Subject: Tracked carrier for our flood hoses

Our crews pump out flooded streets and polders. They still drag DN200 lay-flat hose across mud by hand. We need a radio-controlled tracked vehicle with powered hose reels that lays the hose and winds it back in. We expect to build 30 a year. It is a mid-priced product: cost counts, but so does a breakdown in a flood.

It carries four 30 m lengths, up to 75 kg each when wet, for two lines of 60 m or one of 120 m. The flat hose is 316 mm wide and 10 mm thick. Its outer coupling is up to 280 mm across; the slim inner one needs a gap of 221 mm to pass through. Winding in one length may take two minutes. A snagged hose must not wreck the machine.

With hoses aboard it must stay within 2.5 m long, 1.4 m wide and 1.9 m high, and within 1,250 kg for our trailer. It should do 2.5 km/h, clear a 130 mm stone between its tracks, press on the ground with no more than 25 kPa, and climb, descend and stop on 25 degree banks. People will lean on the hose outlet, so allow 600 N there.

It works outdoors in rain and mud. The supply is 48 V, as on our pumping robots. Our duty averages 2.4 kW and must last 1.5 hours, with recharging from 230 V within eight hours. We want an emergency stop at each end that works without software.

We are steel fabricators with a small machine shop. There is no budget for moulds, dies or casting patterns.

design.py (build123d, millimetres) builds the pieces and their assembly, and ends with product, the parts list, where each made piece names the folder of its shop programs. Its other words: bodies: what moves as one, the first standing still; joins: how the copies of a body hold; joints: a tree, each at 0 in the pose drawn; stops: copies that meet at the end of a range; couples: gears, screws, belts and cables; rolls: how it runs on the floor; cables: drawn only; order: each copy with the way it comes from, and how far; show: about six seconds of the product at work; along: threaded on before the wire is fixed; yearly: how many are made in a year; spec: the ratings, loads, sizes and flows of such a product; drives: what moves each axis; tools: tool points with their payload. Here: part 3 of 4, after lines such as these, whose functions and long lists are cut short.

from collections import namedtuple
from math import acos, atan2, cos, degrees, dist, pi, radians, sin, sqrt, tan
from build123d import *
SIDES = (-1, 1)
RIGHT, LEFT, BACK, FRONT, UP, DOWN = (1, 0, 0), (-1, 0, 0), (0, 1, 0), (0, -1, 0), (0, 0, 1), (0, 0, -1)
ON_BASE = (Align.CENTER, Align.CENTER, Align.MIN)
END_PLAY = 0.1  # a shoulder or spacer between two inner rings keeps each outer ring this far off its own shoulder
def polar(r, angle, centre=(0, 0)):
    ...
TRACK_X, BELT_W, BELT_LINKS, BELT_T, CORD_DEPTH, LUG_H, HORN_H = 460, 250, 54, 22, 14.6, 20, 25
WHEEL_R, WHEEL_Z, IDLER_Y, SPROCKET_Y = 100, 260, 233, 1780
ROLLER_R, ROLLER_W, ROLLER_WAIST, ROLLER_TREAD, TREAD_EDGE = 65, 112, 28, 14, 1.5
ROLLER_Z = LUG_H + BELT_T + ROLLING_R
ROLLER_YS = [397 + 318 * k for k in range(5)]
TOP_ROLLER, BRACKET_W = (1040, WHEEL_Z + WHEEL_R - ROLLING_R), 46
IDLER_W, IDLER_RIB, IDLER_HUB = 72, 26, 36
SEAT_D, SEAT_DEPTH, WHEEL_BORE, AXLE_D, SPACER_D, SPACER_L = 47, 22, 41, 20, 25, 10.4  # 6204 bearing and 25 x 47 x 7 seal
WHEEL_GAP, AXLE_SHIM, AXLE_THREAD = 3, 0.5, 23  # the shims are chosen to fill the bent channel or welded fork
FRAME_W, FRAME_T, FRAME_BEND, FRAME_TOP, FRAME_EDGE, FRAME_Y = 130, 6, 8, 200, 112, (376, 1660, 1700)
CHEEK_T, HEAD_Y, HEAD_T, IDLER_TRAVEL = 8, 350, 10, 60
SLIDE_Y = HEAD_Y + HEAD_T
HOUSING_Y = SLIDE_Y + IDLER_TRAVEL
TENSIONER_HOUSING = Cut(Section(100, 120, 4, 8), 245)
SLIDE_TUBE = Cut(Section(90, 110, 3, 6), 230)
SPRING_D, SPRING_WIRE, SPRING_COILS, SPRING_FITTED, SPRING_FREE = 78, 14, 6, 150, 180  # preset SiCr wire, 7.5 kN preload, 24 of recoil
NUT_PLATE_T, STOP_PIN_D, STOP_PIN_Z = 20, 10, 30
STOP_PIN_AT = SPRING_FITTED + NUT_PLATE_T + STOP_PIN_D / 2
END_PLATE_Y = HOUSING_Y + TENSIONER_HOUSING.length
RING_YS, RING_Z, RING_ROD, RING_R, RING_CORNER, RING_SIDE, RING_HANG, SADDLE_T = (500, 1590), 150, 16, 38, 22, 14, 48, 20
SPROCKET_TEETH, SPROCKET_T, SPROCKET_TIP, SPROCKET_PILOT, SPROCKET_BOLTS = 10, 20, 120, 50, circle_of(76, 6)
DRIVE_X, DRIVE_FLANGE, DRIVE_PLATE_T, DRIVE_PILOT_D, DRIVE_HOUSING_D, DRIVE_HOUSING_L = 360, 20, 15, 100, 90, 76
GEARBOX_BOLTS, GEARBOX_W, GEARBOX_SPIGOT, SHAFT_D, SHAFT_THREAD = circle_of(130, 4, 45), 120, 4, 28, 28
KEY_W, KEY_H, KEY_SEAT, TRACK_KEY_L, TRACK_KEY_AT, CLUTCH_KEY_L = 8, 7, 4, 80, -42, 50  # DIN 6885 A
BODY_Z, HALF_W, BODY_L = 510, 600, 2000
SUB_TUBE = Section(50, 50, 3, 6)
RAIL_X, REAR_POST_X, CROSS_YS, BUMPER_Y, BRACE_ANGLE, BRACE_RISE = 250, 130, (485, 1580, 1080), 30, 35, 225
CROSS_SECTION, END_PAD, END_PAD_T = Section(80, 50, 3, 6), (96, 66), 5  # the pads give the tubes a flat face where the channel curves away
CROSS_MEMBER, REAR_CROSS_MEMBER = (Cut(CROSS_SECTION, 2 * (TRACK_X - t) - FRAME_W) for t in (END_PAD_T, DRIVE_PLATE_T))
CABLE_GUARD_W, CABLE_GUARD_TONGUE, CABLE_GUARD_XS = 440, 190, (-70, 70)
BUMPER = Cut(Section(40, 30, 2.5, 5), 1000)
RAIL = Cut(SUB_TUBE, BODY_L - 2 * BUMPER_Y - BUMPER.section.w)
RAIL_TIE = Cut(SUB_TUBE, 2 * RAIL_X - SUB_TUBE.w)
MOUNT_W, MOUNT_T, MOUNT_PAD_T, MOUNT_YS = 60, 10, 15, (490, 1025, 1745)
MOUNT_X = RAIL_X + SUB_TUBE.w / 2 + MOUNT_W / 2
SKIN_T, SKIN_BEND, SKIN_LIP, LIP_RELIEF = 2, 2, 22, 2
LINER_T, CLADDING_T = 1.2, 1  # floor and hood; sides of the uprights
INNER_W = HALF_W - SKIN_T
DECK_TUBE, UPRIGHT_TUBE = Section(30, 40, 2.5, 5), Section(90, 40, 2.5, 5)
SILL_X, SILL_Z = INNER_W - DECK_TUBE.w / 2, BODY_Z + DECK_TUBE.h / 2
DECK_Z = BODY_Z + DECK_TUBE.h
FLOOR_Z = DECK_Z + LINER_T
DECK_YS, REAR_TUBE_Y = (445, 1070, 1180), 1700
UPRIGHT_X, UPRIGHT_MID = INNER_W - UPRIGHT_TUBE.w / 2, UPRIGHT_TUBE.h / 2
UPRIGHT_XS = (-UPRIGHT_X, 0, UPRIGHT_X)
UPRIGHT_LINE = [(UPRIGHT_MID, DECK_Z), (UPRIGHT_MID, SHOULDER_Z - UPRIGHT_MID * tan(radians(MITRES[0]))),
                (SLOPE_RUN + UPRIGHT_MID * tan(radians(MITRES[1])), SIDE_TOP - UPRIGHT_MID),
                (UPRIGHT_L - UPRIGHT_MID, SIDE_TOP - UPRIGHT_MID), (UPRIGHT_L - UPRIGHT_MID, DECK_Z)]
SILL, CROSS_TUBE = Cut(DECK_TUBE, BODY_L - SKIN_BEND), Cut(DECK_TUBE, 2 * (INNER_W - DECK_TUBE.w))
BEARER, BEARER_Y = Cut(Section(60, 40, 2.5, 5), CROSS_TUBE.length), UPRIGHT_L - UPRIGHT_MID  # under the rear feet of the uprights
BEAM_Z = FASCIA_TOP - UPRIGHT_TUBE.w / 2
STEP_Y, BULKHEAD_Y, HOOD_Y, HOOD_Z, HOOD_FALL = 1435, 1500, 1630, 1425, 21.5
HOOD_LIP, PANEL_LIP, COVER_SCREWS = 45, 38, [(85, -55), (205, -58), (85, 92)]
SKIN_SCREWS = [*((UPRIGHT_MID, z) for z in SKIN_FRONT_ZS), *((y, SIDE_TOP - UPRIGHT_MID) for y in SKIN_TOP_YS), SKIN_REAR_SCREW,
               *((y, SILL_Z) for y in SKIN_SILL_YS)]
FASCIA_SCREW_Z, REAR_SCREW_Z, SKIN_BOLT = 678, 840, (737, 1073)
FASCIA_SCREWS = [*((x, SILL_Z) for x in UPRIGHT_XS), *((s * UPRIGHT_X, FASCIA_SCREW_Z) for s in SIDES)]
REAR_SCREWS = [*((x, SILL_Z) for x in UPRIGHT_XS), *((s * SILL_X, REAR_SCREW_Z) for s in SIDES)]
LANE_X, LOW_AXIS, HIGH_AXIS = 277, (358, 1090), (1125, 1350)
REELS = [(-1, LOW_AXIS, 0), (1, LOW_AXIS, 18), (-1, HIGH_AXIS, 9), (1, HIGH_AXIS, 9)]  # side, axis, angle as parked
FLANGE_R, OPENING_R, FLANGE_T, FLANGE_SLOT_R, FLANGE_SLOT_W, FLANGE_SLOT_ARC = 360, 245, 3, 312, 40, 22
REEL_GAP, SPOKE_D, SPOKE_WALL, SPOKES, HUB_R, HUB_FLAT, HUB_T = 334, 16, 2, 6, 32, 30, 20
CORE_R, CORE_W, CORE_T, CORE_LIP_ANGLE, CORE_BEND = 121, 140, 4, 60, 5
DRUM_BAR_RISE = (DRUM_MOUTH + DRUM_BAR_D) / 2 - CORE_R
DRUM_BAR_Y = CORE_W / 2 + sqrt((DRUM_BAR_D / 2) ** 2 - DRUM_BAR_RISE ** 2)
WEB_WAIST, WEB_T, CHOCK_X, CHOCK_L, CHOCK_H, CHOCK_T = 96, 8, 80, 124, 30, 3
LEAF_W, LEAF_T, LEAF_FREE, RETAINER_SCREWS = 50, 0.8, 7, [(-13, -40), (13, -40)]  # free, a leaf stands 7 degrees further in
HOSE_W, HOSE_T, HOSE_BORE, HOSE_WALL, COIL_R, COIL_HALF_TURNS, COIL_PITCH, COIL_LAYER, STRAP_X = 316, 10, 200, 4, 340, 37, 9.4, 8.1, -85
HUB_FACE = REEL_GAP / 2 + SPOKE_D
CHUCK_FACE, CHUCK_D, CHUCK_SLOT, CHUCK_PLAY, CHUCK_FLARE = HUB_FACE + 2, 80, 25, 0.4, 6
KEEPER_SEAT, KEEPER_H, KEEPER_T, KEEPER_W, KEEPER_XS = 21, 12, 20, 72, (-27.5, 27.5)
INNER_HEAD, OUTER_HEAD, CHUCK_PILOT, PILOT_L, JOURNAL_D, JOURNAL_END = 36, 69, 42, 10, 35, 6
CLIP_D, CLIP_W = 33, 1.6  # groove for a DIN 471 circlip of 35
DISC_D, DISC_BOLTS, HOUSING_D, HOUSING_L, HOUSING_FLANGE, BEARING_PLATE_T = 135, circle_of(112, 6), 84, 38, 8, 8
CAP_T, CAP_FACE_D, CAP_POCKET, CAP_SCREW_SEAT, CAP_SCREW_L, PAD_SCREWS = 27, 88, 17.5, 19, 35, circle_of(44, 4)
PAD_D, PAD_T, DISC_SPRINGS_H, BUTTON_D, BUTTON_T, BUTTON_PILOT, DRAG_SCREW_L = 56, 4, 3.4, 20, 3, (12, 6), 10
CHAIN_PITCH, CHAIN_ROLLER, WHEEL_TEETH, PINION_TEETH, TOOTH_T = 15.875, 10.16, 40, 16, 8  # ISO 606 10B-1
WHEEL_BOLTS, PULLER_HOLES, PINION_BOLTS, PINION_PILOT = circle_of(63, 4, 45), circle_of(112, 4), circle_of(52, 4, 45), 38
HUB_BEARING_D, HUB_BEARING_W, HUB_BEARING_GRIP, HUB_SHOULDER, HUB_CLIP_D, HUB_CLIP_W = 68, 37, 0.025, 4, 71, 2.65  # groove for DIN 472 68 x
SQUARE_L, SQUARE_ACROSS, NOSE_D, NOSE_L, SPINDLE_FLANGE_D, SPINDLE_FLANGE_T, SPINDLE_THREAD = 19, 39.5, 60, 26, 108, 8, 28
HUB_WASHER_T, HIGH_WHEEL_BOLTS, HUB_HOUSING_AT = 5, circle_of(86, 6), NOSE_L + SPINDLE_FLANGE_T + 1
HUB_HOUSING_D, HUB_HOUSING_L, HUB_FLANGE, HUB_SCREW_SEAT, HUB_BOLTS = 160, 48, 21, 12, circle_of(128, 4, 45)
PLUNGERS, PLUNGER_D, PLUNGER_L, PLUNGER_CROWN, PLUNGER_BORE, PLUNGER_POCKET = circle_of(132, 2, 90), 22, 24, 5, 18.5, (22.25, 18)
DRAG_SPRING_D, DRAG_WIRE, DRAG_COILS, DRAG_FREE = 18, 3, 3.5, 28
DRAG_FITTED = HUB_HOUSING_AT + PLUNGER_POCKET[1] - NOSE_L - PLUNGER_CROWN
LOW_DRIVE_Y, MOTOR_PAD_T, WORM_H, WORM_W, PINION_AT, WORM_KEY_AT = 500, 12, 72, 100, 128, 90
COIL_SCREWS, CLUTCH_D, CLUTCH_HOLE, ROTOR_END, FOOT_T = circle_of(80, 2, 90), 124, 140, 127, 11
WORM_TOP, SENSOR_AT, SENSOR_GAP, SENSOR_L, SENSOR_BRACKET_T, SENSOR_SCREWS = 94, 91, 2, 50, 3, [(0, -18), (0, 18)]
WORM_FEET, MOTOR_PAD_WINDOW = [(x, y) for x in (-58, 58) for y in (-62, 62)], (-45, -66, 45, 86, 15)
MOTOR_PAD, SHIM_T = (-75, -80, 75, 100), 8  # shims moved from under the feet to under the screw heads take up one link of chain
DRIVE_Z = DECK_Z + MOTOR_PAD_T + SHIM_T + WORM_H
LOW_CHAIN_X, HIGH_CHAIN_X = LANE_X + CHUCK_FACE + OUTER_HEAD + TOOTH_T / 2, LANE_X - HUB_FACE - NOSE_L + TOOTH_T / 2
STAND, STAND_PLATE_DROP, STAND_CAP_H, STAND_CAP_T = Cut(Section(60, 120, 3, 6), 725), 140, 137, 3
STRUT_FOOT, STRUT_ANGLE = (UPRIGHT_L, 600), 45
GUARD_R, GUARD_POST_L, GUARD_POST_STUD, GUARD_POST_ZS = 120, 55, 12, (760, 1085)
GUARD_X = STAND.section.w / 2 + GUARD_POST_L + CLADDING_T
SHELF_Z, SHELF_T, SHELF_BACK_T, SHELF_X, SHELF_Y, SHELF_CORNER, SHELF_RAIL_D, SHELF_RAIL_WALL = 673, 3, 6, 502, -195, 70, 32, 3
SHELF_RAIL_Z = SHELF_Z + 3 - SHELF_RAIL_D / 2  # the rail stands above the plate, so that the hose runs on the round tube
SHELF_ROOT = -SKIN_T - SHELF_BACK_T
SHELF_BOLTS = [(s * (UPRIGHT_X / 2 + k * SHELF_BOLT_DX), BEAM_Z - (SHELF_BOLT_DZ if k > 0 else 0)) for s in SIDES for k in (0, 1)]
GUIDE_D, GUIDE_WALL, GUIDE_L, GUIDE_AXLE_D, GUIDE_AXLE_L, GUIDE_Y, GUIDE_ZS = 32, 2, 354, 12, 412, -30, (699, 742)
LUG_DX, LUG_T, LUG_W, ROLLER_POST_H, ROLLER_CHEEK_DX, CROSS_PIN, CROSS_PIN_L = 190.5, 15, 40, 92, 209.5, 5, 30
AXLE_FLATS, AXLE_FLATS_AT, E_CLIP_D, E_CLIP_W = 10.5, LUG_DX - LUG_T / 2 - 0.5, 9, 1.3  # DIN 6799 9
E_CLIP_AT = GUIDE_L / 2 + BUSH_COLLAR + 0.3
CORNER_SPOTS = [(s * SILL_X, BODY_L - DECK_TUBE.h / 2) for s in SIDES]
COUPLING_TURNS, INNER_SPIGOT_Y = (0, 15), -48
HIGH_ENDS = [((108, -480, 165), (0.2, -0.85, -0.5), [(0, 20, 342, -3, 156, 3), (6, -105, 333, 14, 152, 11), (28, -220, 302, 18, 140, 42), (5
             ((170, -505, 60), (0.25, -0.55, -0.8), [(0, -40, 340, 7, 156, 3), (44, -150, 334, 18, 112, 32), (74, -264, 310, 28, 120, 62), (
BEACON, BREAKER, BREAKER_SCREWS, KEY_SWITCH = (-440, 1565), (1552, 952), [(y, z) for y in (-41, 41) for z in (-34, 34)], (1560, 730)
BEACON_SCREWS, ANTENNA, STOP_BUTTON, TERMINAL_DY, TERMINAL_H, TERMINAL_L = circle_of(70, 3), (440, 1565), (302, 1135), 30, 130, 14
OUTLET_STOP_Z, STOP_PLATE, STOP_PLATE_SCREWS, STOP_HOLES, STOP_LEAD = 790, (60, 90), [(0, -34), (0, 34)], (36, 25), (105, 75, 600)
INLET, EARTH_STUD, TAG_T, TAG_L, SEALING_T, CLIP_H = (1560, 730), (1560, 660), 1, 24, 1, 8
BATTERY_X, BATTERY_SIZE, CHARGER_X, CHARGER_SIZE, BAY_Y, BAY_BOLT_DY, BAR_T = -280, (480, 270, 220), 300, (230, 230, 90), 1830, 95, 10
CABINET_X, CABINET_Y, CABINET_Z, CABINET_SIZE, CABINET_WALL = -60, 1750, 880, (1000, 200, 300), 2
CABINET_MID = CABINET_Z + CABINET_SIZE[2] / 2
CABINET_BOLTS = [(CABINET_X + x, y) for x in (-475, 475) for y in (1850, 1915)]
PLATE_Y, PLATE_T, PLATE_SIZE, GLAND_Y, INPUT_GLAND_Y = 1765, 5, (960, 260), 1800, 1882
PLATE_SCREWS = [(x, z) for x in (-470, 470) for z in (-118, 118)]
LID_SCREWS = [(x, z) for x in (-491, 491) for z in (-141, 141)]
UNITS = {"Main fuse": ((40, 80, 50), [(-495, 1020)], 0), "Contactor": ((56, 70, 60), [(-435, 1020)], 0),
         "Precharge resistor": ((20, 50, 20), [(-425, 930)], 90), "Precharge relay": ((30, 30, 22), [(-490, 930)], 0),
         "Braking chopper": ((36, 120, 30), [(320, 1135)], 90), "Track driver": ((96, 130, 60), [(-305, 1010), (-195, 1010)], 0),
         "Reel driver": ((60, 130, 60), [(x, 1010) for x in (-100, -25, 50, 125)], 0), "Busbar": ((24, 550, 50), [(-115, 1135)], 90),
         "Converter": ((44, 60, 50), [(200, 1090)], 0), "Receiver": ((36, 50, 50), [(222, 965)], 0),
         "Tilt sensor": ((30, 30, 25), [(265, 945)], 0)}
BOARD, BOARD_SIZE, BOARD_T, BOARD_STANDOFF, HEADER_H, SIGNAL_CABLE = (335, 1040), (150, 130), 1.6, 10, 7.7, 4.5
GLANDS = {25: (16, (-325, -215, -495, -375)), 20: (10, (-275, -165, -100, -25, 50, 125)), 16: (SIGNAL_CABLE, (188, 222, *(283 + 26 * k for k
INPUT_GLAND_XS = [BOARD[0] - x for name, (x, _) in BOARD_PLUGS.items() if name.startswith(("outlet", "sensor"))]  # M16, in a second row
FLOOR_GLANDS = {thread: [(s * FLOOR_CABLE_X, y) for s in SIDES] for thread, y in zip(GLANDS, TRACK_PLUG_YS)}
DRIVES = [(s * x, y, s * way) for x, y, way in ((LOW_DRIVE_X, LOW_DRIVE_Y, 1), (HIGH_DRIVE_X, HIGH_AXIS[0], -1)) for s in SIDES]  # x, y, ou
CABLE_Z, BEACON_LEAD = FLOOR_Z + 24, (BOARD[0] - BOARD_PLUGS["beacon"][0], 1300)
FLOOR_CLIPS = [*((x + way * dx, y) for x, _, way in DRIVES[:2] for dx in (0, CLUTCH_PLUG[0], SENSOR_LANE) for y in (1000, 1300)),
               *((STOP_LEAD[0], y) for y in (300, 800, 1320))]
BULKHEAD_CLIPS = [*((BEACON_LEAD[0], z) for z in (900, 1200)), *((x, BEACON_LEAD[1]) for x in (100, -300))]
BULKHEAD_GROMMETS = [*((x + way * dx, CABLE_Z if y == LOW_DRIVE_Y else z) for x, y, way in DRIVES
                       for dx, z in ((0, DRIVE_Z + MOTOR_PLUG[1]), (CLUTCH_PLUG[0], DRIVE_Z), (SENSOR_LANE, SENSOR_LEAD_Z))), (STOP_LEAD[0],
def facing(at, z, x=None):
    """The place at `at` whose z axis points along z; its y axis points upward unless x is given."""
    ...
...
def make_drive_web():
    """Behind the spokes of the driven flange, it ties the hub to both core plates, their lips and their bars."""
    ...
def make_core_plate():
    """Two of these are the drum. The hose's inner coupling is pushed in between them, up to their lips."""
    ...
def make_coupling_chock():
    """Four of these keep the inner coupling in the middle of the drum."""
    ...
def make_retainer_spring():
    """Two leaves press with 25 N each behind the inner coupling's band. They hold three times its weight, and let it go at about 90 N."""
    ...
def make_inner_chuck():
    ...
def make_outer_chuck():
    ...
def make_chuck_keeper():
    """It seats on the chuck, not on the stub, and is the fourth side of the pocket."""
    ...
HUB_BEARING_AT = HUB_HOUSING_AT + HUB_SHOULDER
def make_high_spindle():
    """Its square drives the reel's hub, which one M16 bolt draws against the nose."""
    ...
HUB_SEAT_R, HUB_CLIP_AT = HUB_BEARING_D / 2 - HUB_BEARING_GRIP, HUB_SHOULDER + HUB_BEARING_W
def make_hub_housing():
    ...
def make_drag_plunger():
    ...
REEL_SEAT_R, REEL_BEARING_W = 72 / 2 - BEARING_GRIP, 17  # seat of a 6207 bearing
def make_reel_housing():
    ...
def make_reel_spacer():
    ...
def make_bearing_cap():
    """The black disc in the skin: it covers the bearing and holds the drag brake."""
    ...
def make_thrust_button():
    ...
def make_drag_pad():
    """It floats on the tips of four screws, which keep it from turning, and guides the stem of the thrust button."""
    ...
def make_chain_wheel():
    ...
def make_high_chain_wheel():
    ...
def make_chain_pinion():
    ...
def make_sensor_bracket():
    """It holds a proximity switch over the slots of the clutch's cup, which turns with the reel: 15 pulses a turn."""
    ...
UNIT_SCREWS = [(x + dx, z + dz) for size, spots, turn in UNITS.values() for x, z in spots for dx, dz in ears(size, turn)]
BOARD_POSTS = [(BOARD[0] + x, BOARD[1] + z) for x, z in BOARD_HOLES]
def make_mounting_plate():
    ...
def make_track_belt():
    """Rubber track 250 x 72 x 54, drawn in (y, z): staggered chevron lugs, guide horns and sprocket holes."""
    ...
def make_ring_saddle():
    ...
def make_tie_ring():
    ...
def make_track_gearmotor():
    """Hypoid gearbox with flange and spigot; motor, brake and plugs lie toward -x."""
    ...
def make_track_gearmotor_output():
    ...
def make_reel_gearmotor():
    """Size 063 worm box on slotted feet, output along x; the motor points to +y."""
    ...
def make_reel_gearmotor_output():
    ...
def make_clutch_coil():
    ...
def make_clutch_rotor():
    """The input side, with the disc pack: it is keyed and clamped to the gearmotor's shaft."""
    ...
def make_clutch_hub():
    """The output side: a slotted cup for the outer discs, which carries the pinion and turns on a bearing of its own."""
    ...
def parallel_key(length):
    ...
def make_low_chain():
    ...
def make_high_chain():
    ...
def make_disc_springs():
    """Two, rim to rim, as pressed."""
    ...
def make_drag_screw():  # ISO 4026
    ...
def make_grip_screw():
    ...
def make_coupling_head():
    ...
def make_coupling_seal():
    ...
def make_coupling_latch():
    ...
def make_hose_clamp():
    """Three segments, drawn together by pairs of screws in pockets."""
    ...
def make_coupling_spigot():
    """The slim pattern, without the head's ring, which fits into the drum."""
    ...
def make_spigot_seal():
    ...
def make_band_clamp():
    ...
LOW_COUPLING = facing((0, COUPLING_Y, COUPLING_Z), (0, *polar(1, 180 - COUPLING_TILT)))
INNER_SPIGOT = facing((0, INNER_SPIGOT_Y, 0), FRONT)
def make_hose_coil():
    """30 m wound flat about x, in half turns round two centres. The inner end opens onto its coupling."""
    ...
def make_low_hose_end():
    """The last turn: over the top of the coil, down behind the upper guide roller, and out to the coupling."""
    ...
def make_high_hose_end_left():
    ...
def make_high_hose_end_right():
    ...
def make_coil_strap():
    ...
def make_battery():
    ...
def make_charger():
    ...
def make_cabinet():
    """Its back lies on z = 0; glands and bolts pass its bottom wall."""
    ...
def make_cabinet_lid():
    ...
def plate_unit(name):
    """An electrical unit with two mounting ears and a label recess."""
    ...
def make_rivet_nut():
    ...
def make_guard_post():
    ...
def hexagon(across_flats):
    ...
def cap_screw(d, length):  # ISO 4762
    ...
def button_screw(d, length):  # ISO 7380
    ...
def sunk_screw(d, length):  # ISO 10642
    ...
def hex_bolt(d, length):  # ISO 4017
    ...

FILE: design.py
def nut(d, across, height, collar=0):
    with BuildPart() as part:
        extrude(hexagon(across), height)
        rods([(0, 0)], UP, 0.9 * across, height + collar)
        holes([(0, 0)], UP, d, height + collar)
    return part.part


def make_ring_pin():
    with BuildPart() as part:
        Cylinder(CROSS_PIN / 2 - 0.03, LUG_W + 6, align=ON_BASE)
        with Locations((CROSS_PIN / 2 - 0.7, 0, LUG_W + 1.2)):
            Sphere(1.2)
        rods([(0, 0)], DOWN, 9, 8)
        with Locations((0, -8, -4)):
            Torus(12, 1.3)
    return part.part


def make_axle_clip():  # DIN 6799
    with BuildPart() as part:
        add(ring(E_CLIP_D, 18.5, 0, 1.1))
        extrude(outline(corners(0, -3.8, 10, 3.8)), 1.1, mode=Mode.SUBTRACT)
    return part.part


# ---- Where each copy stands
def across(x, y=0, z=0, way=1):
    """z along the vehicle's x (or against it), x toward the service end."""
    return facing((x, y, z), (way, 0, 0), BACK)


def flat_at(x, t, y=0, z=0):
    """A plate drawn in (y, z), its middle plane at x."""
    return across(x - t / 2, y, z)


def out(place, z, spots=((0, 0),)):
    return [place * Pos(x, y, z) for x, y in spots]


def back(place, z, spots=((0, 0),)):
    return [place * Pos(x, y, z) * Rot(180, 0, 0) for x, y in spots]


def each(places, how, z, spots=((0, 0),)):
    return [p for place in places for p in how(place, z, spots)]


TRACK_XS, LANE_XS = [s * TRACK_X for s in SIDES], [s * LANE_X for s in SIDES]
TRACK_ROLLERS = [across(x, y, z) for x in TRACK_XS for y, z in [*((y, ROLLER_Z) for y in ROLLER_YS), TOP_ROLLER]]
IDLERS = [across(x, IDLER_Y, WHEEL_Z) for x in TRACK_XS]
# Both faces of every roller and idler, with the thickness of the wall beside it
WHEEL_FACES = [(face, wall) for wheels, w, wall in ((TRACK_ROLLERS, ROLLER_W, FRAME_T), (IDLERS, IDLER_W, CHEEK_T))
               for p in wheels for face in back(p, -w / 2) + out(p, w / 2)]
FACES = [face for face, _ in WHEEL_FACES]
SLIDES = [facing((x, SLIDE_Y, WHEEL_Z), BACK) for x in TRACK_XS]
END_PLATES = each(SLIDES, out, END_PLATE_Y - SLIDE_Y)
TRACK_DRIVES = [across(s * DRIVE_X, SPROCKET_Y, WHEEL_Z, s) for s in SIDES]
MOUNTS = [Pos(s * MOUNT_X, y, BODY_Z) for s in SIDES for y in MOUNT_YS]
UPRIGHT_TUBES = [[facing((x, *a), (0, b[0] - a[0], b[1] - a[1]), RIGHT) for x in UPRIGHT_XS] for a, b in zip(UPRIGHT_LINE, UPRIGHT_LINE[1:])]
REEL_PLACES = [Pos(s * LANE_X, *axis) * Rot(angle, 0, 0) for s, axis, angle in REELS]
FLANGES = [p * facing((f * REEL_GAP / 2, 0, 0), (f, 0, 0)) for p in REEL_PLACES for f in SIDES]
CORES = [p * Rot(0, turn, 0) * Pos(0, 0, CORE_R) for p in REEL_PLACES for turn in (0, 180)]
STUB_FLANGES, DRIVEN_FLANGES = (0, 1, 2, 3, 4, 7), (0, 3, 5, 6)  # low reels are driven from outside, high reels from the stand
LEAVES = each(CORES, out, -CORE_T)
INNER_CHUCKS, OUTER_CHUCKS = ([p * facing((way * s * CHUCK_FACE, 0, 0), (way * s, 0, 0)) for p, s in zip(REEL_PLACES, SIDES)] for way in SIDES)
CHUCKS = INNER_CHUCKS + OUTER_CHUCKS
SPINDLES = [p * facing((-s * HUB_FACE, 0, 0), (-s, 0, 0)) for p, s in zip(REEL_PLACES[2:], SIDES)]
HUB_WASHERS = each(SPINDLES, out, HUB_BEARING_AT + HUB_BEARING_W) + each(SPINDLES, back, -HUB_T)
HUB_HOUSINGS = [across(s * (LANE_X - HUB_FACE - HUB_HOUSING_AT), *HIGH_AXIS, -s) for s in SIDES]
INNER_HOUSING_X, OUTER_HOUSING_X = LANE_X - CHUCK_FACE - INNER_HEAD - PILOT_L, LANE_X + CHUCK_FACE + OUTER_HEAD + PILOT_L + HOUSING_L

PLATE_INSET = HOUSING_FLANGE + BEARING_PLATE_T / 2
HOUSINGS = [across(s * x, *LOW_AXIS, -s) for x in (INNER_HOUSING_X, OUTER_HOUSING_X) for s in SIDES]
REEL_BEARINGS = [p * Pos(0, 0, z) for p in HOUSINGS for z in (0, HOUSING_L - REEL_BEARING_W)]
DRIVE_BEARINGS, SPROCKET_BEARINGS = each(TRACK_DRIVES, out, GEARBOX_SPIGOT), each(TRACK_DRIVES, out, DRIVE_SHOULDERS[1])
CAPS = [across(s * OUTER_HOUSING_X, *LOW_AXIS, s) for s in SIDES]
CHAIN_WHEELS, HIGH_WHEELS = each(OUTER_CHUCKS, out, OUTER_HEAD), each(SPINDLES, out, NOSE_L - TOOTH_T)
WORM_BOXES = [Pos(x, y, DRIVE_Z) for x, y, _ in DRIVES]
WORM_SHAFTS = [across(x, y, DRIVE_Z, way) for x, y, way in DRIVES]
KEYED_SHAFTS = [p * Rot(0, 0, -90) for p in WORM_SHAFTS]
SENSOR_BRACKETS = [facing((x, y, DRIVE_Z + WORM_TOP), UP, (way, 0, 0)) for x, y, way in DRIVES]
SENSOR_HOLES = each(SENSOR_BRACKETS, out, 0, [(SENSOR_AT, 0)])
GUIDE_SPOTS = [(x, GUIDE_Y, z) for z in GUIDE_ZS for x in LANE_XS]
GUIDES = [across(*spot) for spot in GUIDE_SPOTS]
CROSS_PINS = [facing((x + s * LUG_DX, y - LUG_W / 2, z), BACK) for x, y, z in GUIDE_SPOTS for s in SIDES]
HEADS = [Pos(x, 0, 0) * LOW_COUPLING * Rot(0, 0, turn) for x, turn in zip(LANE_XS, COUPLING_TURNS)]
SPIGOTS = [p * INNER_SPIGOT * Rot(0, 0, 30) for p in REEL_PLACES] + [Pos(x, *HIGH_AXIS) * facing(mouth, way) * Rot(0, 0, -20) for x, (mouth, way, _) in zip(LANE_XS, HIGH_ENDS)]
BARS = [Pos(x + s * (size[0] / 2 + 15), BAY_Y, FLOOR_Z) for x, size in ((BATTERY_X, BATTERY_SIZE), (CHARGER_X, CHARGER_SIZE)) for s in SIDES]
CABINET = facing((CABINET_X, CABINET_Y, CABINET_MID), BACK)
LID_Y = CABINET_Y + CABINET_SIZE[1] + CABINET_WALL
LEFT_SKIN, RIGHT_SKIN, ON_HOOD = across(-HALF_W), across(HALF_W), Pos(*BEACON, HOOD_Z)
PANEL_SCREWS = ([across(s * HALF_W, y, z, s) for s in SIDES for y, z in SKIN_SCREWS]
                + out(facing((0, 0, 0), FRONT), SKIN_T, FASCIA_SCREWS) + out(facing((0, BODY_L, 0), BACK), SKIN_T, REAR_SCREWS))
COVER_X = OUTER_HOUSING_X - HOUSING_FLANGE
COVERS = [across(s * COVER_X) for s in SIDES]
GUARD_POSTS = [across(s * STAND.section.w / 2, HIGH_AXIS[0], z, s) for s in SIDES for z in GUARD_POST_ZS]
INLET_PLACE = facing((HALF_W, *INLET), RIGHT)
KEY_PLACE, STOP_PLACE = facing((-HALF_W, *KEY_SWITCH), LEFT), facing((STOP_BUTTON[0], LID_Y, STOP_BUTTON[1]), BACK)
OUTLET_STOP = facing((0, -SKIN_T, OUTLET_STOP_Z), FRONT)
STOP_SCREWS = out(OUTLET_STOP, 0, STOP_PLATE_SCREWS)
CABLE_GUARD_SCREWS = [facing((x, y, z), way) for y, z, way in ((CROSS_YS[1], FRAME_TOP + LINER_T, UP), (CABLE_GUARD_Y, SILL_Z, BACK)) for x in CABLE_GUARD_XS]
GLAND_PLACES = {thread: [facing((x, GLAND_Y, CABINET_Z), DOWN) for x in xs] for thread, (_, xs) in GLANDS.items()}
GLAND_PLACES[16] += [facing((x, INPUT_GLAND_Y, CABINET_Z), DOWN) for x in INPUT_GLAND_XS]
UNDER_FLOOR = {thread: back(Pos(), DECK_Z, FLOOR_GLANDS.get(thread, ())) for thread in GLANDS}

AT = {
    "Track frame": [Pos(x, 0, 0) for x in TRACK_XS],
    "Top roller bracket": [Pos(x, TOP_ROLLER[0], FRAME_TOP) for x in TRACK_XS],
    "Drive plate": [flat_at(s * (DRIVE_X + DRIVE_FLANGE + DRIVE_PLATE_T / 2), DRIVE_PLATE_T, SPROCKET_Y, WHEEL_Z) for s in SIDES],
    "Cross member": [across(-CROSS_MEMBER.length / 2, y, FRAME_TOP - CROSS_SECTION.h / 2) for y in CROSS_YS[::2]],
    "End pad": [across(s * CROSS_MEMBER.length / 2, y, FRAME_TOP - CROSS_SECTION.h / 2, s) for s in SIDES for y in CROSS_YS[::2]],
    "Rear cross member": [across(-REAR_CROSS_MEMBER.length / 2, CROSS_YS[1], FRAME_TOP - CROSS_SECTION.h / 2)],
    "Cable guard": [Pos(0, 0, 0)],
    "Post": [Pos(s * x, y, FRAME_TOP) for x, y in zip((RAIL_X, REAR_POST_X), CROSS_YS) for s in SIDES],
    "Rail": [facing((s * RAIL_X, (BODY_L - RAIL.length) / 2, BODY_Z - SUB_TUBE.h / 2), BACK) for s in SIDES],
    "Rail tie": [across(-RAIL_TIE.length / 2, CROSS_YS[1], BODY_Z - SUB_TUBE.h / 2)],
    "Brace": [facing((s * RAIL_X, CROSS_YS[0] - SUB_TUBE.h / 2, BODY_Z - SUB_TUBE.h - BRACE_RISE), (0, *polar(1, 180 - BRACE_ANGLE))) for s in SIDES],
    "Bumper": [across(-BUMPER.length / 2, y, BODY_Z - BUMPER.section.h / 2) for y in (BUMPER_Y, BODY_L - BUMPER_Y)],
    "Bumper end": [facing((s * BUMPER.length / 2, y, BODY_Z - BUMPER.section.h / 2), (s, 0, 0)) for y in (BUMPER_Y, BODY_L - BUMPER_Y) for s in SIDES],
    "Mount lug": each(MOUNTS, out, -MOUNT_T),
    "Tensioner housing": each(SLIDES, out, IDLER_TRAVEL),
    "Housing strip": [across(x + s * TENSIONER_HOUSING.section.w / 2, (HOUSING_Y + END_PLATE_Y) / 2, WHEEL_Z - 20, s) for x in TRACK_XS for s in SIDES],
    "End plate": END_PLATES,
    "Ring saddle": [facing((s * (TRACK_X + FRAME_W / 2), y, RING_Z), (0, s, 0), UP) for s in SIDES for y in RING_YS],
    "Tie ring": [facing((s * (TRACK_X + FRAME_W / 2 + RING_ROD / 2 + 0.1), y, RING_Z), UP, (0, -s, 0)) * Rot(-RING_HANG, 0, 0) for s in SIDES for y in RING_YS],
    "Slide tube": SLIDES,
    "Fork head": each(SLIDES, out, -HEAD_T),
    "Fork cheek": [flat_at(x + s * ((IDLER_W + CHEEK_T) / 2 + WHEEL_GAP), CHEEK_T, IDLER_Y, WHEEL_Z) for x in TRACK_XS for s in SIDES],
    "Recoil spring": SLIDES,
    "Nut plate": each(SLIDES, out, SPRING_FITTED),
    "Stop pin": [across(x - SLIDE_TUBE.section.w / 2, SLIDE_Y + STOP_PIN_AT, WHEEL_Z + s * STOP_PIN_Z) for x in TRACK_XS for s in SIDES],
    "Tension screw": each(END_PLATES, out, HEAD_T + 20),
    "Thrust nut": [p * Pos(0, 0, z) for p in END_PLATES for z in (-16, -8, HEAD_T, HEAD_T + 8)],
    "Track roller": TRACK_ROLLERS,
    "Roller axle": TRACK_ROLLERS,
    "Idler": IDLERS,
    "Idler axle": IDLERS,
    "Wheel bearing inner": each(FACES, out, END_PLAY - SEAT_DEPTH),
    "Wheel bearing outer": each(FACES, out, END_PLAY - SEAT_DEPTH),
    "Lip seal": each(FACES, out, -7.5),
    "Seal sleeve": each(FACES, back, WHEEL_GAP - AXLE_SHIM),
    "Axle shim": each(FACES, back, WHEEL_GAP),
    "Axle bolt, thread lock": [face * Pos(0, 0, WHEEL_GAP + wall) for face, wall in WHEEL_FACES],
    "Sprocket housing": TRACK_DRIVES,
    "Sprocket shaft": TRACK_DRIVES,
    "Drive bearing inner": DRIVE_BEARINGS,
    "Drive bearing outer": DRIVE_BEARINGS,
    "Sprocket bearing inner": SPROCKET_BEARINGS,
    "Sprocket bearing outer": SPROCKET_BEARINGS,
    "Drive spacer": each(TRACK_DRIVES, out, DRIVE_SHOULDERS[0]),
    "Sprocket": each(TRACK_DRIVES, out, SPROCKET_SEAT),
    "Sprocket screw, thread lock": each(TRACK_DRIVES, out, SPROCKET_SEAT + SPROCKET_T, SPROCKET_BOLTS) + each(TRACK_DRIVES, back, SHAFT_END - 5),
    "Track gearmotor": TRACK_DRIVES,
    "Track gearmotor output": TRACK_DRIVES,
    "Gearbox screw": each(TRACK_DRIVES, out, DRIVE_FLANGE + DRIVE_PLATE_T, GEARBOX_BOLTS),
    "Shaft washer": each(TRACK_DRIVES, back, SHAFT_END),
    "Track key": [p * facing((0, SHAFT_D / 2 - KEY_SEAT, TRACK_KEY_AT), BACK, UP) for p in TRACK_DRIVES],
    "Track belt": [across(x) for x in TRACK_XS],

    "Sill": [facing((s * SILL_X, SKIN_BEND, SILL_Z), BACK) for s in SIDES],
    "End tube": [facing((s * CROSS_TUBE.length / 2, y, SILL_Z), (-s, 0, 0)) for s, y in zip(SIDES, (DECK_TUBE.w / 2, BODY_L - DECK_TUBE.w / 2))],
    "Cross tube": [across(-CROSS_TUBE.length / 2, y, SILL_Z) for y in DECK_YS],
    "Upright bearer": [across(-BEARER.length / 2, BEARER_Y, SILL_Z)],
    "Rear cross tube": [facing((CROSS_TUBE.length / 2, REAR_TUBE_Y, SILL_Z), LEFT)],
    "Mount pad": MOUNTS,
    "Mount bolt, thread lock": each(MOUNTS, back, -MOUNT_T),
    "Floor": [Pos(0, 0, DECK_Z)],
    "Upright front": UPRIGHT_TUBES[0][::2],
    "Middle upright front": UPRIGHT_TUBES[0][1:2],
    **dict(zip(("Upright slope", "Upright top", "Upright rear"), UPRIGHT_TUBES[1:])),
    "Front beam": [facing((s * UPRIGHT_TUBE.w / 2, UPRIGHT_MID, BEAM_Z), (s, 0, 0), UP) for s in SIDES],
    "Beam sleeve": [facing((x, 0, z), BACK) for x, z in SHELF_BOLTS],
    "Bearing plate": [flat_at(x, BEARING_PLATE_T, *LOW_AXIS) for x in sorted(s * (x - PLATE_INSET) for s in SIDES for x in (INNER_HOUSING_X, OUTER_HOUSING_X))],
    "Side cladding": [flat_at(s * (INNER_W - UPRIGHT_TUBE.w - CLADDING_T / 2), CLADDING_T) for s in SIDES],
    "Middle cladding": [flat_at(s * (UPRIGHT_TUBE.w + CLADDING_T) / 2, CLADDING_T) for s in SIDES],
    "Stand": [Pos(0, HIGH_AXIS[0], DECK_Z)],
    "Stand strut": [facing((0, *STRUT_FOOT), (0, *polar(1, STRUT_ANGLE)), RIGHT)],
    "Stand cap": [Pos(0, HIGH_AXIS[0], DECK_Z + STAND.length) * Rot(0, 0, turn) for turn in (0, 180)],
    "Stand plate": [flat_at(s * (STAND.section.w + BEARING_PLATE_T) / 2, BEARING_PLATE_T, *HIGH_AXIS) for s in SIDES],
    "Motor pad": each(WORM_BOXES, out, -WORM_H - SHIM_T - MOTOR_PAD_T),
    "Battery bar": BARS,
    "Chain guard": [across(-GUARD_X, *HIGH_AXIS)],
    "Chain guard right": [across(GUARD_X, *HIGH_AXIS)],
    "Guard post": GUARD_POSTS,
    "Corner post": out(Pos(), DECK_Z, CORNER_SPOTS),
    "Hood": [Pos(0, 0, 0)],
    "Cabinet tray": [Pos(0, 0, CABINET_Z)],
    "Front skin left": [LEFT_SKIN],
    "Front skin right": [RIGHT_SKIN],
    "Rear skin left": [LEFT_SKIN],
    "Rear skin right": [RIGHT_SKIN],
    "Fascia": [facing((0, 0, 0), FRONT)],
    "Rear panel": [facing((0, BODY_L + SKIN_T, 0), FRONT)],
    "Rivet nut": each(PANEL_SCREWS + STOP_SCREWS, out, -SKIN_T) + each(CABLE_GUARD_SCREWS, out, -LINER_T) + GUARD_POSTS,
    "Skin screw, thread lock": PANEL_SCREWS + STOP_SCREWS + CABLE_GUARD_SCREWS,
    "Skin bolt": out(LEFT_SKIN, SKIN_T, [SKIN_BOLT]),
    "Chain cover left": COVERS[:1],
    "Chain cover right": COVERS[1:],
    "Cover screw, thread lock": [across(s * (COVER_X + CLADDING_T), LOW_AXIS[0] + y, LOW_AXIS[1] + z, s) for s in SIDES for y, z in COVER_SCREWS]
                                + each(GUARD_POSTS, out, GUARD_POST_L + CLADDING_T),

    "Shelf back": [facing((0, -SKIN_T, 0), FRONT)],
    "Shelf rail": [Pos(0, 0, SHELF_RAIL_Z)],
    "Shelf plate": [Pos(0, 0, SHELF_Z - SHELF_T)],
    "Shelf screw": [facing((x, SHELF_ROOT, z), FRONT) for x, z in SHELF_BOLTS],
    "Shelf nut": [facing((x, UPRIGHT_TUBE.h, z), BACK) for x, z in SHELF_BOLTS],
    "Peg": out(Pos(), SHELF_Z, PEGS),
    "Peg socket": back(Pos(), SHELF_Z - SHELF_T, PEGS),
    "Roller post": [flat_at(x + s * LUG_DX, LUG_T, GUIDE_Y, SHELF_Z) for x in LANE_XS for s in SIDES],
    "Roller cheek": [flat_at(x + s * ROLLER_CHEEK_DX, SHELF_BACK_T, GUIDE_Y, SHELF_Z) for x in LANE_XS for s in SIDES],
    "Roller tube": GUIDES,
    "Roller bush": [p for guide in GUIDES for p in out(guide, -GUIDE_L / 2) + back(guide, GUIDE_L / 2)],
    "Guide axle": GUIDES,
    "Ring pin": CROSS_PINS[4:],
    "Axle pin": CROSS_PINS[:4],
    "Axle clip": [p for guide in GUIDES for p in back(guide, -E_CLIP_AT) + out(guide, E_CLIP_AT)],

    "Flange quadrant": [q for p in FLANGES for turn in (0, 180)
                        for q in out(p * Rot(0, 0, turn), (SPOKE_D - FLANGE_T) / 2) + back(p * Rot(0, 0, turn + 180), (SPOKE_D + FLANGE_T) / 2)],
    "Spoke": [p * Rot(0, 0, 360 / SPOKES * k) * facing((HUB_FLAT, 0, SPOKE_D / 2), RIGHT) for p in FLANGES for k in range(SPOKES)],
    "Reel hub": each(FLANGES, out, SPOKE_D - HUB_T),
    "Reel stub": each([FLANGES[f] for f in STUB_FLANGES], out, SPOKE_D - HUB_T),
    "Drive web": [REEL_PLACES[f // 2] * flat_at(SIDES[f % 2] * (REEL_GAP - WEB_T) / 2, WEB_T) for f in DRIVEN_FLANGES],
    "Core plate": CORES,
    "Drum bar": [p * facing((-REEL_GAP / 2, DRUM_BAR_Y, DRUM_BAR_RISE), RIGHT) for p in CORES],
    "Coupling chock": [p * flat_at(s * CHOCK_X, CHOCK_T) for p in LEAVES for s in SIDES],
    "Retainer spring": LEAVES,
    "Retainer screw": each(CORES, out, 0, RETAINER_SCREWS),
    "Retainer nut, thread lock": each(LEAVES, back, -LEAF_T, RETAINER_SCREWS),
    "Inner chuck": INNER_CHUCKS,
    "Outer chuck": OUTER_CHUCKS,
    "Chuck keeper": each(CHUCKS, out, (CHUCK_SLOT - KEEPER_T) / 2),
    "Chuck screw": [p * facing((x, KEEPER_SEAT + KEEPER_H, CHUCK_SLOT / 2), BACK) for p in CHUCKS for x in KEEPER_XS],
    "Circlip": each(HOUSINGS[:2], out, HOUSING_L) + CAPS,
    "Reel spacer": each(HOUSINGS, out, REEL_BEARING_W),
    "Reel housing": HOUSINGS,
    "Reel bearing inner": REEL_BEARINGS,
    "Reel bearing outer": REEL_BEARINGS,
    "Housing screw, thread lock": each(HOUSINGS[:2], back, 0, DISC_BOLTS),
    "Bearing cap": CAPS,
    "Grip screw": each(CAPS, out, CAP_SCREW_SEAT, DISC_BOLTS[:1]),
    "Cap screw": each(CAPS, out, CAP_SCREW_SEAT, DISC_BOLTS[1:]),
    "Drag pad": each(CAPS, out, JOURNAL_END),
    "Disc springs": each(CAPS, out, JOURNAL_END + PAD_T),
    "Thrust button": each(CAPS, out, JOURNAL_END + PAD_T + DISC_SPRINGS_H),
    "Pad screw, thread lock": each(CAPS, out, CAP_T, PAD_SCREWS),
    "Drag screw, thread lock": each(CAPS, out, JOURNAL_END + PAD_T + DISC_SPRINGS_H + BUTTON_T + DRAG_SCREW_L),
    "Chain wheel": CHAIN_WHEELS,
    "Wheel screw, thread lock": each(CHAIN_WHEELS, out, TOOTH_T, WHEEL_BOLTS),
    "High spindle": SPINDLES,
    "Hub housing": HUB_HOUSINGS,
    "Hub bearing inner": each(HUB_HOUSINGS, out, HUB_SHOULDER),
    "Hub bearing outer": each(HUB_HOUSINGS, out, HUB_SHOULDER),
    "Hub circlip": each(HUB_HOUSINGS, out, HUB_CLIP_AT),
    "Hub washer": HUB_WASHERS,
    "Hub bolt, thread lock": each(HUB_WASHERS, out, HUB_WASHER_T),
    "Hub screw, thread lock": each(HUB_HOUSINGS, back, HUB_FLANGE - HUB_SCREW_SEAT, HUB_BOLTS),
    "Drag plunger": each(HUB_HOUSINGS, out, NOSE_L - HUB_HOUSING_AT, PLUNGERS),
    "Drag spring": each(HUB_HOUSINGS, out, PLUNGER_POCKET[1] - DRAG_FITTED, PLUNGERS),
    "High chain wheel": HIGH_WHEELS,
    "High wheel screw, thread lock": each(HIGH_WHEELS, back, 0, HIGH_WHEEL_BOLTS),
    "Reel gearmotor": WORM_BOXES,
    "Reel gearmotor output": KEYED_SHAFTS,
    "Clutch key": [p * facing((0, 12.5 - KEY_SEAT, WORM_KEY_AT), BACK, UP) for p in KEYED_SHAFTS],
    "Shim pack": each(WORM_BOXES, out, -WORM_H - SHIM_T, WORM_FEET),
    "Motor screw": each(WORM_BOXES, out, FOOT_T - WORM_H, WORM_FEET),
    "Foot screw": each(BARS, out, BAR_T + FOOT_T, [(0, s * BAY_BOLT_DY) for s in SIDES]),
    "Clutch coil": WORM_SHAFTS,
    "Coil screw": each(WORM_SHAFTS, out, 80, COIL_SCREWS),
    "Clutch rotor": KEYED_SHAFTS,
    "Clutch hub": KEYED_SHAFTS,
    "Clutch washer": each(WORM_SHAFTS, out, ROTOR_END),
    "Clutch screw, thread lock": each(WORM_SHAFTS, out, ROTOR_END + 3),
    "Sensor bracket": SENSOR_BRACKETS,
    "Bracket screw, thread lock": each(SENSOR_BRACKETS, out, SENSOR_BRACKET_T, SENSOR_SCREWS),
    "Reel sensor": each(SENSOR_HOLES, out, CLUTCH_D / 2 + SENSOR_GAP - WORM_TOP),
    "Sensor nut": [p for hole in SENSOR_HOLES for p in back(hole, 0) + out(hole, SENSOR_BRACKET_T)],
    "Chain pinion": each(WORM_SHAFTS, out, PINION_AT),
    "Pinion screw": each(WORM_SHAFTS, out, PINION_AT + TOOTH_T, PINION_BOLTS),
    "Low chain": [across(s * LOW_CHAIN_X, *LOW_AXIS) for s in SIDES],
    "High chain": [across(s * HIGH_CHAIN_X, *HIGH_AXIS) for s in SIDES],

    "Hose coil": REEL_PLACES,
    "Coil strap": [across(x + STRAP_X, *HIGH_AXIS) for x in LANE_XS],
    "Low hose end": [Pos(x, 0, 0) for x in LANE_XS],
    "High hose end left": [Pos(-LANE_X, *HIGH_AXIS)],
    "High hose end right": [Pos(LANE_X, *HIGH_AXIS)],
    "Coupling head": HEADS,
    "Coupling seal": HEADS,
    "Coupling latch": [p * Rot(0, 0, turn) for p, turn in zip(HEADS, (165, 20))],
    "Hose clamp": HEADS,
    "Coupling spigot": SPIGOTS,
    "Spigot seal": SPIGOTS,
    "Band clamp": SPIGOTS,

    "Battery": [Pos(BATTERY_X, BAY_Y, FLOOR_Z + BAR_T)],
    "Charger": [Pos(CHARGER_X, BAY_Y, FLOOR_Z + BAR_T)],
    "Cabinet": [CABINET],
    "Cabinet lid": out(CABINET, CABINET_SIZE[1]),
    "Sealing washer": out(Pos(), CABINET_Z + CABINET_WALL, CABINET_BOLTS),
    "Cabinet bolt": out(Pos(), CABINET_Z + CABINET_WALL + SEALING_T, CABINET_BOLTS),
    "Lock nut": back(Pos(), CABINET_Z - SKIN_T, CABINET_BOLTS) + back(LEFT_SKIN, 0, [SKIN_BOLT]) + back(RIGHT_SKIN, -SKIN_T - TAG_T, [EARTH_STUD]),
    "Cabinet screw": out(CABINET, PLATE_Y - CABINET_Y, PLATE_SCREWS) + out(CABINET, LID_Y - CABINET_Y, LID_SCREWS),
    "Mounting plate": out(CABINET, PLATE_Y - PLATE_T - CABINET_Y),
    **{name: [facing((x, PLATE_Y, z), BACK) * Rot(0, 0, turn) for x, z in spots] for name, (_, spots, turn) in UNITS.items()},
    "Unit screw, thread lock": [facing((x, PLATE_Y + 3, z), BACK) for x, z in UNIT_SCREWS],
    "Standoff": [facing((x, PLATE_Y, z), BACK) for x, z in BOARD_POSTS],
    "Controller board": [facing((BOARD[0], PLATE_Y + BOARD_STANDOFF, BOARD[1]), BACK)],
    "Board screw": [facing((x, PLATE_Y + BOARD_STANDOFF + BOARD_T, z), BACK) for x, z in BOARD_POSTS],
    **{f"Gland M{thread}": places + UNDER_FLOOR[thread] for thread, places in GLAND_PLACES.items()},
    **{f"Gland nut M{thread}": each(places, back, -CABINET_WALL) + each(UNDER_FLOOR[thread], back, -LINER_T) for thread, places in GLAND_PLACES.items()},
    "Grommet": [facing((x, BULKHEAD_Y, z), BACK) for x, z in BULKHEAD_GROMMETS] + [across(UPRIGHT_TUBE.w / 2 + CLADDING_T - LINER_T, *STOP_LEAD[1:])],
    "Cable clip": out(Pos(), FLOOR_Z, FLOOR_CLIPS) + [facing((x, BULKHEAD_Y + LINER_T, z), BACK, UP if z == BEACON_LEAD[1] else LEFT) for x, z in BULKHEAD_CLIPS],
    "Charge inlet": [INLET_PLACE],
    "Earth stud": out(RIGHT_SKIN, 0, [EARTH_STUD]),
    "Ring terminal": back(RIGHT_SKIN, -SKIN_T, [EARTH_STUD]),
    "Stop button": [STOP_PLACE, OUTLET_STOP],
    "Stop plate": out(OUTLET_STOP, -SKIN_T),
    "Key switch": [KEY_PLACE],
    "Switch nut": each([KEY_PLACE, STOP_PLACE, INLET_PLACE, OUTLET_STOP], back, -SKIN_T),
    "Breaker": out(LEFT_SKIN, SKIN_T, [BREAKER]),
    "Breaker toggle": out(LEFT_SKIN, SKIN_T, [BREAKER]),
    "Breaker screw": back(LEFT_SKIN * Pos(*BREAKER), 0, BREAKER_SCREWS),
    "Beacon base": [ON_HOOD],
    "Beacon lens": [ON_HOOD],
    "Beacon cage": [ON_HOOD],
    "Beacon screw": back(ON_HOOD, -LINER_T, BEACON_SCREWS),
    "Antenna": [Pos(*ANTENNA, HOOD_Z)],
    "Antenna nut": back(Pos(*ANTENNA, HOOD_Z), -LINER_T),
}


def placed(name, piece):
    return [place * piece for place in AT[name]]


if __name__ == "__main__":
    assembly = Compound(children=[
        *placed("Track frame", make_track_frame()),  # Track frame
        *placed("Top roller bracket", make_top_roller_bracket()),  # Top roller bracket

        *placed("Drive plate", make_drive_plate()),  # Drive plate
        *placed("Cross member", make_cross_member()),  # Cross member
        *placed("End pad", make_end_pad()),  # End pad
        *placed("Rear cross member", make_rear_cross_member()),  # Rear cross member
        *placed("Cable guard", make_cable_guard()),  # Cable guard
        *placed("Post", make_post()),  # Post
        *placed("Rail", make_rail()),  # Rail
        *placed("Rail tie", make_rail_tie()),  # Rail tie
        *placed("Brace", make_brace()),  # Brace
        *placed("Bumper", make_bumper()),  # Bumper
        *placed("Bumper end", make_bumper_end()),  # Bumper end
        *placed("Mount lug", make_mount_lug()),  # Mount lug
        *placed("Tensioner housing", make_tensioner_housing()),  # Tensioner housing
        *placed("Housing strip", make_housing_strip()),  # Housing strip
        *placed("End plate", make_end_plate()),  # End plate
        *placed("Ring saddle", make_ring_saddle()),  # Ring saddle
        *placed("Tie ring", make_tie_ring()),  # Tie ring
        *placed("Slide tube", make_slide_tube()),  # Slide tube
        *placed("Fork head", make_fork_head()),  # Fork head
        *placed("Fork cheek", make_fork_cheek()),  # Fork cheek
        *placed("Recoil spring", ring(SPRING_D - 2 * SPRING_WIRE, SPRING_D, 0, SPRING_FITTED)),  # Recoil spring
        *placed("Nut plate", make_nut_plate()),  # Nut plate
        *placed("Stop pin", ring(6, STOP_PIN_D, 0, SLIDE_TUBE.section.w)),  # Stop pin
        *placed("Tension screw", turned(corners(0, -220, 8, 0))),  # Tension screw
        *placed("Thrust nut", nut(16, 24, 8)),  # Thrust nut
        *placed("Track roller", make_track_roller()),  # Track roller
        *placed("Roller axle", make_roller_axle()),  # Roller axle
        *placed("Idler", make_idler()),  # Idler
        *placed("Idler axle", make_idler_axle()),  # Idler axle
        *placed("Wheel bearing inner", ring(20, 28.6, 0, 14)),  # Wheel bearing inner
        *placed("Wheel bearing outer", ring(28.8, 47, 0, 14)),  # Wheel bearing outer
        *placed("Lip seal", ring(SPACER_D, SEAT_D, 0, 7)),  # Lip seal
        *placed("Seal sleeve", make_seal_sleeve()),  # Seal sleeve
        *placed("Axle shim", ring(13, 24, 0, AXLE_SHIM)),  # Axle shim
        *placed("Axle bolt, thread lock", hex_bolt(12, 25)),  # Axle bolt, thread lock
        *placed("Sprocket housing", make_sprocket_housing()),  # Sprocket housing
        *placed("Sprocket shaft", make_sprocket_shaft()),  # Sprocket shaft
        *placed("Drive bearing inner", ring(35, 47, 0, 17)),  # Drive bearing inner
        *placed("Drive bearing outer", ring(47.2, 72, 0, 17)),  # Drive bearing outer
        *placed("Sprocket bearing inner", ring(35, 47, 0, SPROCKET_BEARING_W)),  # Sprocket bearing inner
        *placed("Sprocket bearing outer", ring(47.2, 72, 0, SPROCKET_BEARING_W)),  # Sprocket bearing outer
        *placed("Drive spacer", make_drive_spacer()),  # Drive spacer
        *placed("Sprocket", make_sprocket()),  # Sprocket
        *placed("Sprocket screw, thread lock", cap_screw(10, 30)),  # Sprocket screw, thread lock
        *placed("Track gearmotor", make_track_gearmotor()),  # Track gearmotor
        *placed("Track gearmotor output", make_track_gearmotor_output()),  # Track gearmotor output
        *placed("Gearbox screw", cap_screw(10, 50)),  # Gearbox screw
        *placed("Shaft washer", ring(10.5, 42, 0, 5)),  # Shaft washer
        *placed("Track key", parallel_key(TRACK_KEY_L)),  # Track key
        *placed("Track belt", make_track_belt()),  # Track belt
        *placed("Sill", make_sill()),  # Sill
        *placed("End tube", make_end_tube()),  # End tube
        *placed("Cross tube", make_cross_tube()),  # Cross tube
        *placed("Upright bearer", make_upright_bearer()),  # Upright bearer
        *placed("Rear cross tube", make_rear_cross_tube()),  # Rear cross tube
        *placed("Mount pad", make_mount_pad()),  # Mount pad
        *placed("Mount bolt, thread lock", hex_bolt(12, 25)),  # Mount bolt, thread lock
        *placed("Floor", make_floor()),  # Floor
        *placed("Upright front", make_upright_front()),  # Upright front
        *placed("Middle upright front", make_middle_upright_front()),  # Middle upright front
        *placed("Upright slope", make_upright_slope()),  # Upright slope
        *placed("Upright top", make_upright_top()),  # Upright top
        *placed("Upright rear", make_upright_rear()),  # Upright rear
        *placed("Front beam", make_front_beam()),  # Front beam
        *placed("Beam sleeve", make_beam_sleeve()),  # Beam sleeve
        *placed("Bearing plate", make_bearing_plate()),  # Bearing plate
        *placed("Side cladding", make_side_cladding()),  # Side cladding
        *placed("Middle cladding", make_middle_cladding()),  # Middle cladding
        *placed("Stand", make_stand()),  # Stand
        *placed("Stand strut", make_stand_strut()),  # Stand strut
        *placed("Stand cap", make_stand_cap()),  # Stand cap
        *placed("Stand plate", make_stand_plate()),  # Stand plate
        *placed("Motor pad", make_motor_pad()),  # Motor pad
        *placed("Battery bar", make_battery_bar()),  # Battery bar
        *placed("Chain guard", make_chain_guard()),  # Chain guard
        *placed("Chain guard right", make_chain_guard_right()),  # Chain guard right
        *placed("Guard post", make_guard_post()),  # Guard post
        *placed("Corner post", make_corner_post()),  # Corner post
        *placed("Hood", make_hood()),  # Hood
        *placed("Cabinet tray", make_cabinet_tray()),  # Cabinet tray
        *placed("Front skin left", make_front_skin_left()),  # Front skin left
        *placed("Front skin right", make_front_skin_right()),  # Front skin right
        *placed("Rear skin left", make_rear_skin_left()),  # Rear skin left
        *placed("Rear skin right", make_rear_skin_right()),  # Rear skin right
        *placed("Fascia", make_fascia()),  # Fascia
        *placed("Rear panel", make_rear_panel()),  # Rear panel
        *placed("Rivet nut", make_rivet_nut()),  # Rivet nut
        *placed("Skin screw, thread lock", button_screw(6, 16)),  # Skin screw, thread lock
        *placed("Skin bolt", button_screw(8, 12)),  # Skin bolt
        *placed("Chain cover left", make_chain_cover_left()),  # Chain cover left
        *placed("Chain cover right", make_chain_cover_right()),  # Chain cover right
        *placed("Cover screw, thread lock", button_screw(6, 8)),  # Cover screw, thread lock
        *placed("Shelf back", make_shelf_back()),  # Shelf back
        *placed("Shelf rail", make_shelf_rail()),  # Shelf rail
        *placed("Shelf plate", make_shelf_plate()),  # Shelf plate
        *placed("Shelf screw", cap_screw(10, 65)),  # Shelf screw
        *placed("Shelf nut", nut(10, 16, 8.4, 3)),  # Shelf nut
        *placed("Peg", make_peg()),  # Peg
        *placed("Peg socket", make_peg_socket()),  # Peg socket
        *placed("Roller post", make_roller_post()),  # Roller post
        *placed("Roller cheek", make_roller_cheek()),  # Roller cheek
        *placed("Roller tube", make_roller_tube()),  # Roller tube
        *placed("Roller bush", make_roller_bush()),  # Roller bush
        *placed("Guide axle", make_guide_axle()),  # Guide axle
        *placed("Ring pin", make_ring_pin()),  # Ring pin
        *placed("Axle pin", ring(3, CROSS_PIN, 0, CROSS_PIN_L)),  # Axle pin
        *placed("Axle clip", make_axle_clip()),  # Axle clip
        *placed("Flange quadrant", make_flange_quadrant()),  # Flange quadrant
        *placed("Spoke", make_spoke()),  # Spoke
        *placed("Reel hub", make_reel_hub()),  # Reel hub
        *placed("Reel stub", make_reel_stub()),  # Reel stub
        *placed("Drive web", make_drive_web()),  # Drive web
        *placed("Core plate", make_core_plate()),  # Core plate
        *placed("Drum bar", make_drum_bar()),  # Drum bar
        *placed("Coupling chock", make_coupling_chock()),  # Coupling chock
        *placed("Retainer spring", make_retainer_spring()),  # Retainer spring
        *placed("Retainer screw", sunk_screw(5, 10)),  # Retainer screw
        *placed("Retainer nut, thread lock", nut(5, 8, 4.7)),  # Retainer nut, thread lock
        *placed("Inner chuck", make_inner_chuck()),  # Inner chuck
        *placed("Outer chuck", make_outer_chuck()),  # Outer chuck
        *placed("Chuck keeper", make_chuck_keeper()),  # Chuck keeper
        *placed("Chuck screw", cap_screw(8, 25)),  # Chuck screw
        *placed("Circlip", ring(CLIP_D, 39.5, 0, 1.5, 335)),  # Circlip
        *placed("Reel housing", make_reel_housing()),  # Reel housing
        *placed("Reel spacer", make_reel_spacer()),  # Reel spacer
        *placed("Reel bearing inner", ring(35, 47, 0, REEL_BEARING_W)),  # Reel bearing inner
        *placed("Reel bearing outer", ring(47.2, 72, 0, REEL_BEARING_W)),  # Reel bearing outer
        *placed("Housing screw, thread lock", sunk_screw(6, 16)),  # Housing screw, thread lock
        *placed("Bearing cap", make_bearing_cap()),  # Bearing cap
        *placed("Grip screw", make_grip_screw()),  # Grip screw
        *placed("Cap screw", cap_screw(6, CAP_SCREW_L)),  # Cap screw
        *placed("Drag pad", make_drag_pad()),  # Drag pad
        *placed("Disc springs", make_disc_springs()),  # Disc springs
        *placed("Thrust button", make_thrust_button()),  # Thrust button
        *placed("Pad screw, thread lock", button_screw(5, 20)),  # Pad screw, thread lock
        *placed("Drag screw, thread lock", make_drag_screw()),  # Drag screw, thread lock
        *placed("Chain wheel", make_chain_wheel()),  # Chain wheel
        *placed("Wheel screw, thread lock", sunk_screw(8, 20)),  # Wheel screw, thread lock
        *placed("High spindle", make_high_spindle()),  # High spindle
        *placed("Hub housing", make_hub_housing()),  # Hub housing
        *placed("Hub bearing inner", ring(JOURNAL_D, 51, 0, HUB_BEARING_W)),  # Hub bearing inner
        *placed("Hub bearing outer", ring(51.2, HUB_BEARING_D, 0, HUB_BEARING_W)),  # Hub bearing outer
        *placed("Hub circlip", ring(60, HUB_CLIP_D, 0, 2.5, 335)),  # Hub circlip
        *placed("Hub washer", ring(17, 50, 0, HUB_WASHER_T)),  # Hub washer
        *placed("Hub bolt, thread lock", hex_bolt(16, 30)),  # Hub bolt, thread lock
        *placed("Hub screw, thread lock", cap_screw(8, 20)),  # Hub screw, thread lock
        *placed("Drag plunger", make_drag_plunger()),  # Drag plunger
        *placed("Drag spring", ring(DRAG_SPRING_D - 2 * DRAG_WIRE, DRAG_SPRING_D, 0, DRAG_FITTED)),  # Drag spring
        *placed("High chain wheel", make_high_chain_wheel()),  # High chain wheel
        *placed("High wheel screw, thread lock", sunk_screw(8, 16)),  # High wheel screw, thread lock
        *placed("Reel gearmotor", make_reel_gearmotor()),  # Reel gearmotor
        *placed("Reel gearmotor output", make_reel_gearmotor_output()),  # Reel gearmotor output
        *placed("Clutch key", parallel_key(CLUTCH_KEY_L)),  # Clutch key
        *placed("Shim pack", ring(8.4, 16, 0, SHIM_T)),  # Shim pack
        *placed("Motor screw", cap_screw(8, 30)),  # Motor screw
        *placed("Foot screw", cap_screw(8, 20)),  # Foot screw
        *placed("Clutch coil", make_clutch_coil()),  # Clutch coil
        *placed("Coil screw", sunk_screw(6, 40)),  # Coil screw
        *placed("Clutch rotor", make_clutch_rotor()),  # Clutch rotor
        *placed("Clutch hub", make_clutch_hub()),  # Clutch hub
        *placed("Clutch washer", ring(8.4, 31, 0, 3)),  # Clutch washer
        *placed("Clutch screw, thread lock", cap_screw(8, 20)),  # Clutch screw, thread lock
        *placed("Chain pinion", make_chain_pinion()),  # Chain pinion
        *placed("Pinion screw", cap_screw(6, 16)),  # Pinion screw
        *placed("Sensor bracket", make_sensor_bracket()),  # Sensor bracket
        *placed("Bracket screw, thread lock", button_screw(6, 12)),  # Bracket screw, thread lock
        *placed("Reel sensor", turned(corners(0, 0, 6, SENSOR_L))),  # Reel sensor
        *placed("Sensor nut", nut(12, 17, 4)),  # Sensor nut
        *placed("Low chain", make_low_chain()),  # Low chain
        *placed("High chain", make_high_chain()),  # High chain
        *placed("Hose coil", make_hose_coil()),  # Hose coil
        *placed("Coil strap", make_coil_strap()),  # Coil strap
        *placed("Low hose end", make_low_hose_end()),  # Low hose end
        *placed("High hose end left", make_high_hose_end_left()),  # High hose end left
        *placed("High hose end right", make_high_hose_end_right()),  # High hose end right
        *placed("Coupling head", make_coupling_head()),  # Coupling head
        *placed("Coupling seal", make_coupling_seal()),  # Coupling seal
        *placed("Coupling latch", make_coupling_latch()),  # Coupling latch
        *placed("Hose clamp", make_hose_clamp()),  # Hose clamp
        *placed("Coupling spigot", make_coupling_spigot()),  # Coupling spigot
        *placed("Spigot seal", make_spigot_seal()),  # Spigot seal
        *placed("Band clamp", make_band_clamp()),  # Band clamp
        *placed("Battery", make_battery()),  # Battery
        *placed("Charger", make_charger()),  # Charger
        *placed("Cabinet", make_cabinet()),  # Cabinet
        *placed("Cabinet lid", make_cabinet_lid()),  # Cabinet lid
        *placed("Sealing washer", ring(8.1, 14, 0, SEALING_T)),  # Sealing washer
        *placed("Cabinet bolt", cap_screw(8, 16)),  # Cabinet bolt
        *placed("Lock nut", nut(8, 13, 6.8, 2.4)),  # Lock nut
        *placed("Cabinet screw", button_screw(6, 12)),  # Cabinet screw
        *placed("Mounting plate", make_mounting_plate()),  # Mounting plate
        *placed("Main fuse", plate_unit("Main fuse")),  # Main fuse
        *placed("Contactor", plate_unit("Contactor")),  # Contactor
        *placed("Precharge resistor", plate_unit("Precharge resistor")),  # Precharge resistor
        *placed("Precharge relay", plate_unit("Precharge relay")),  # Precharge relay
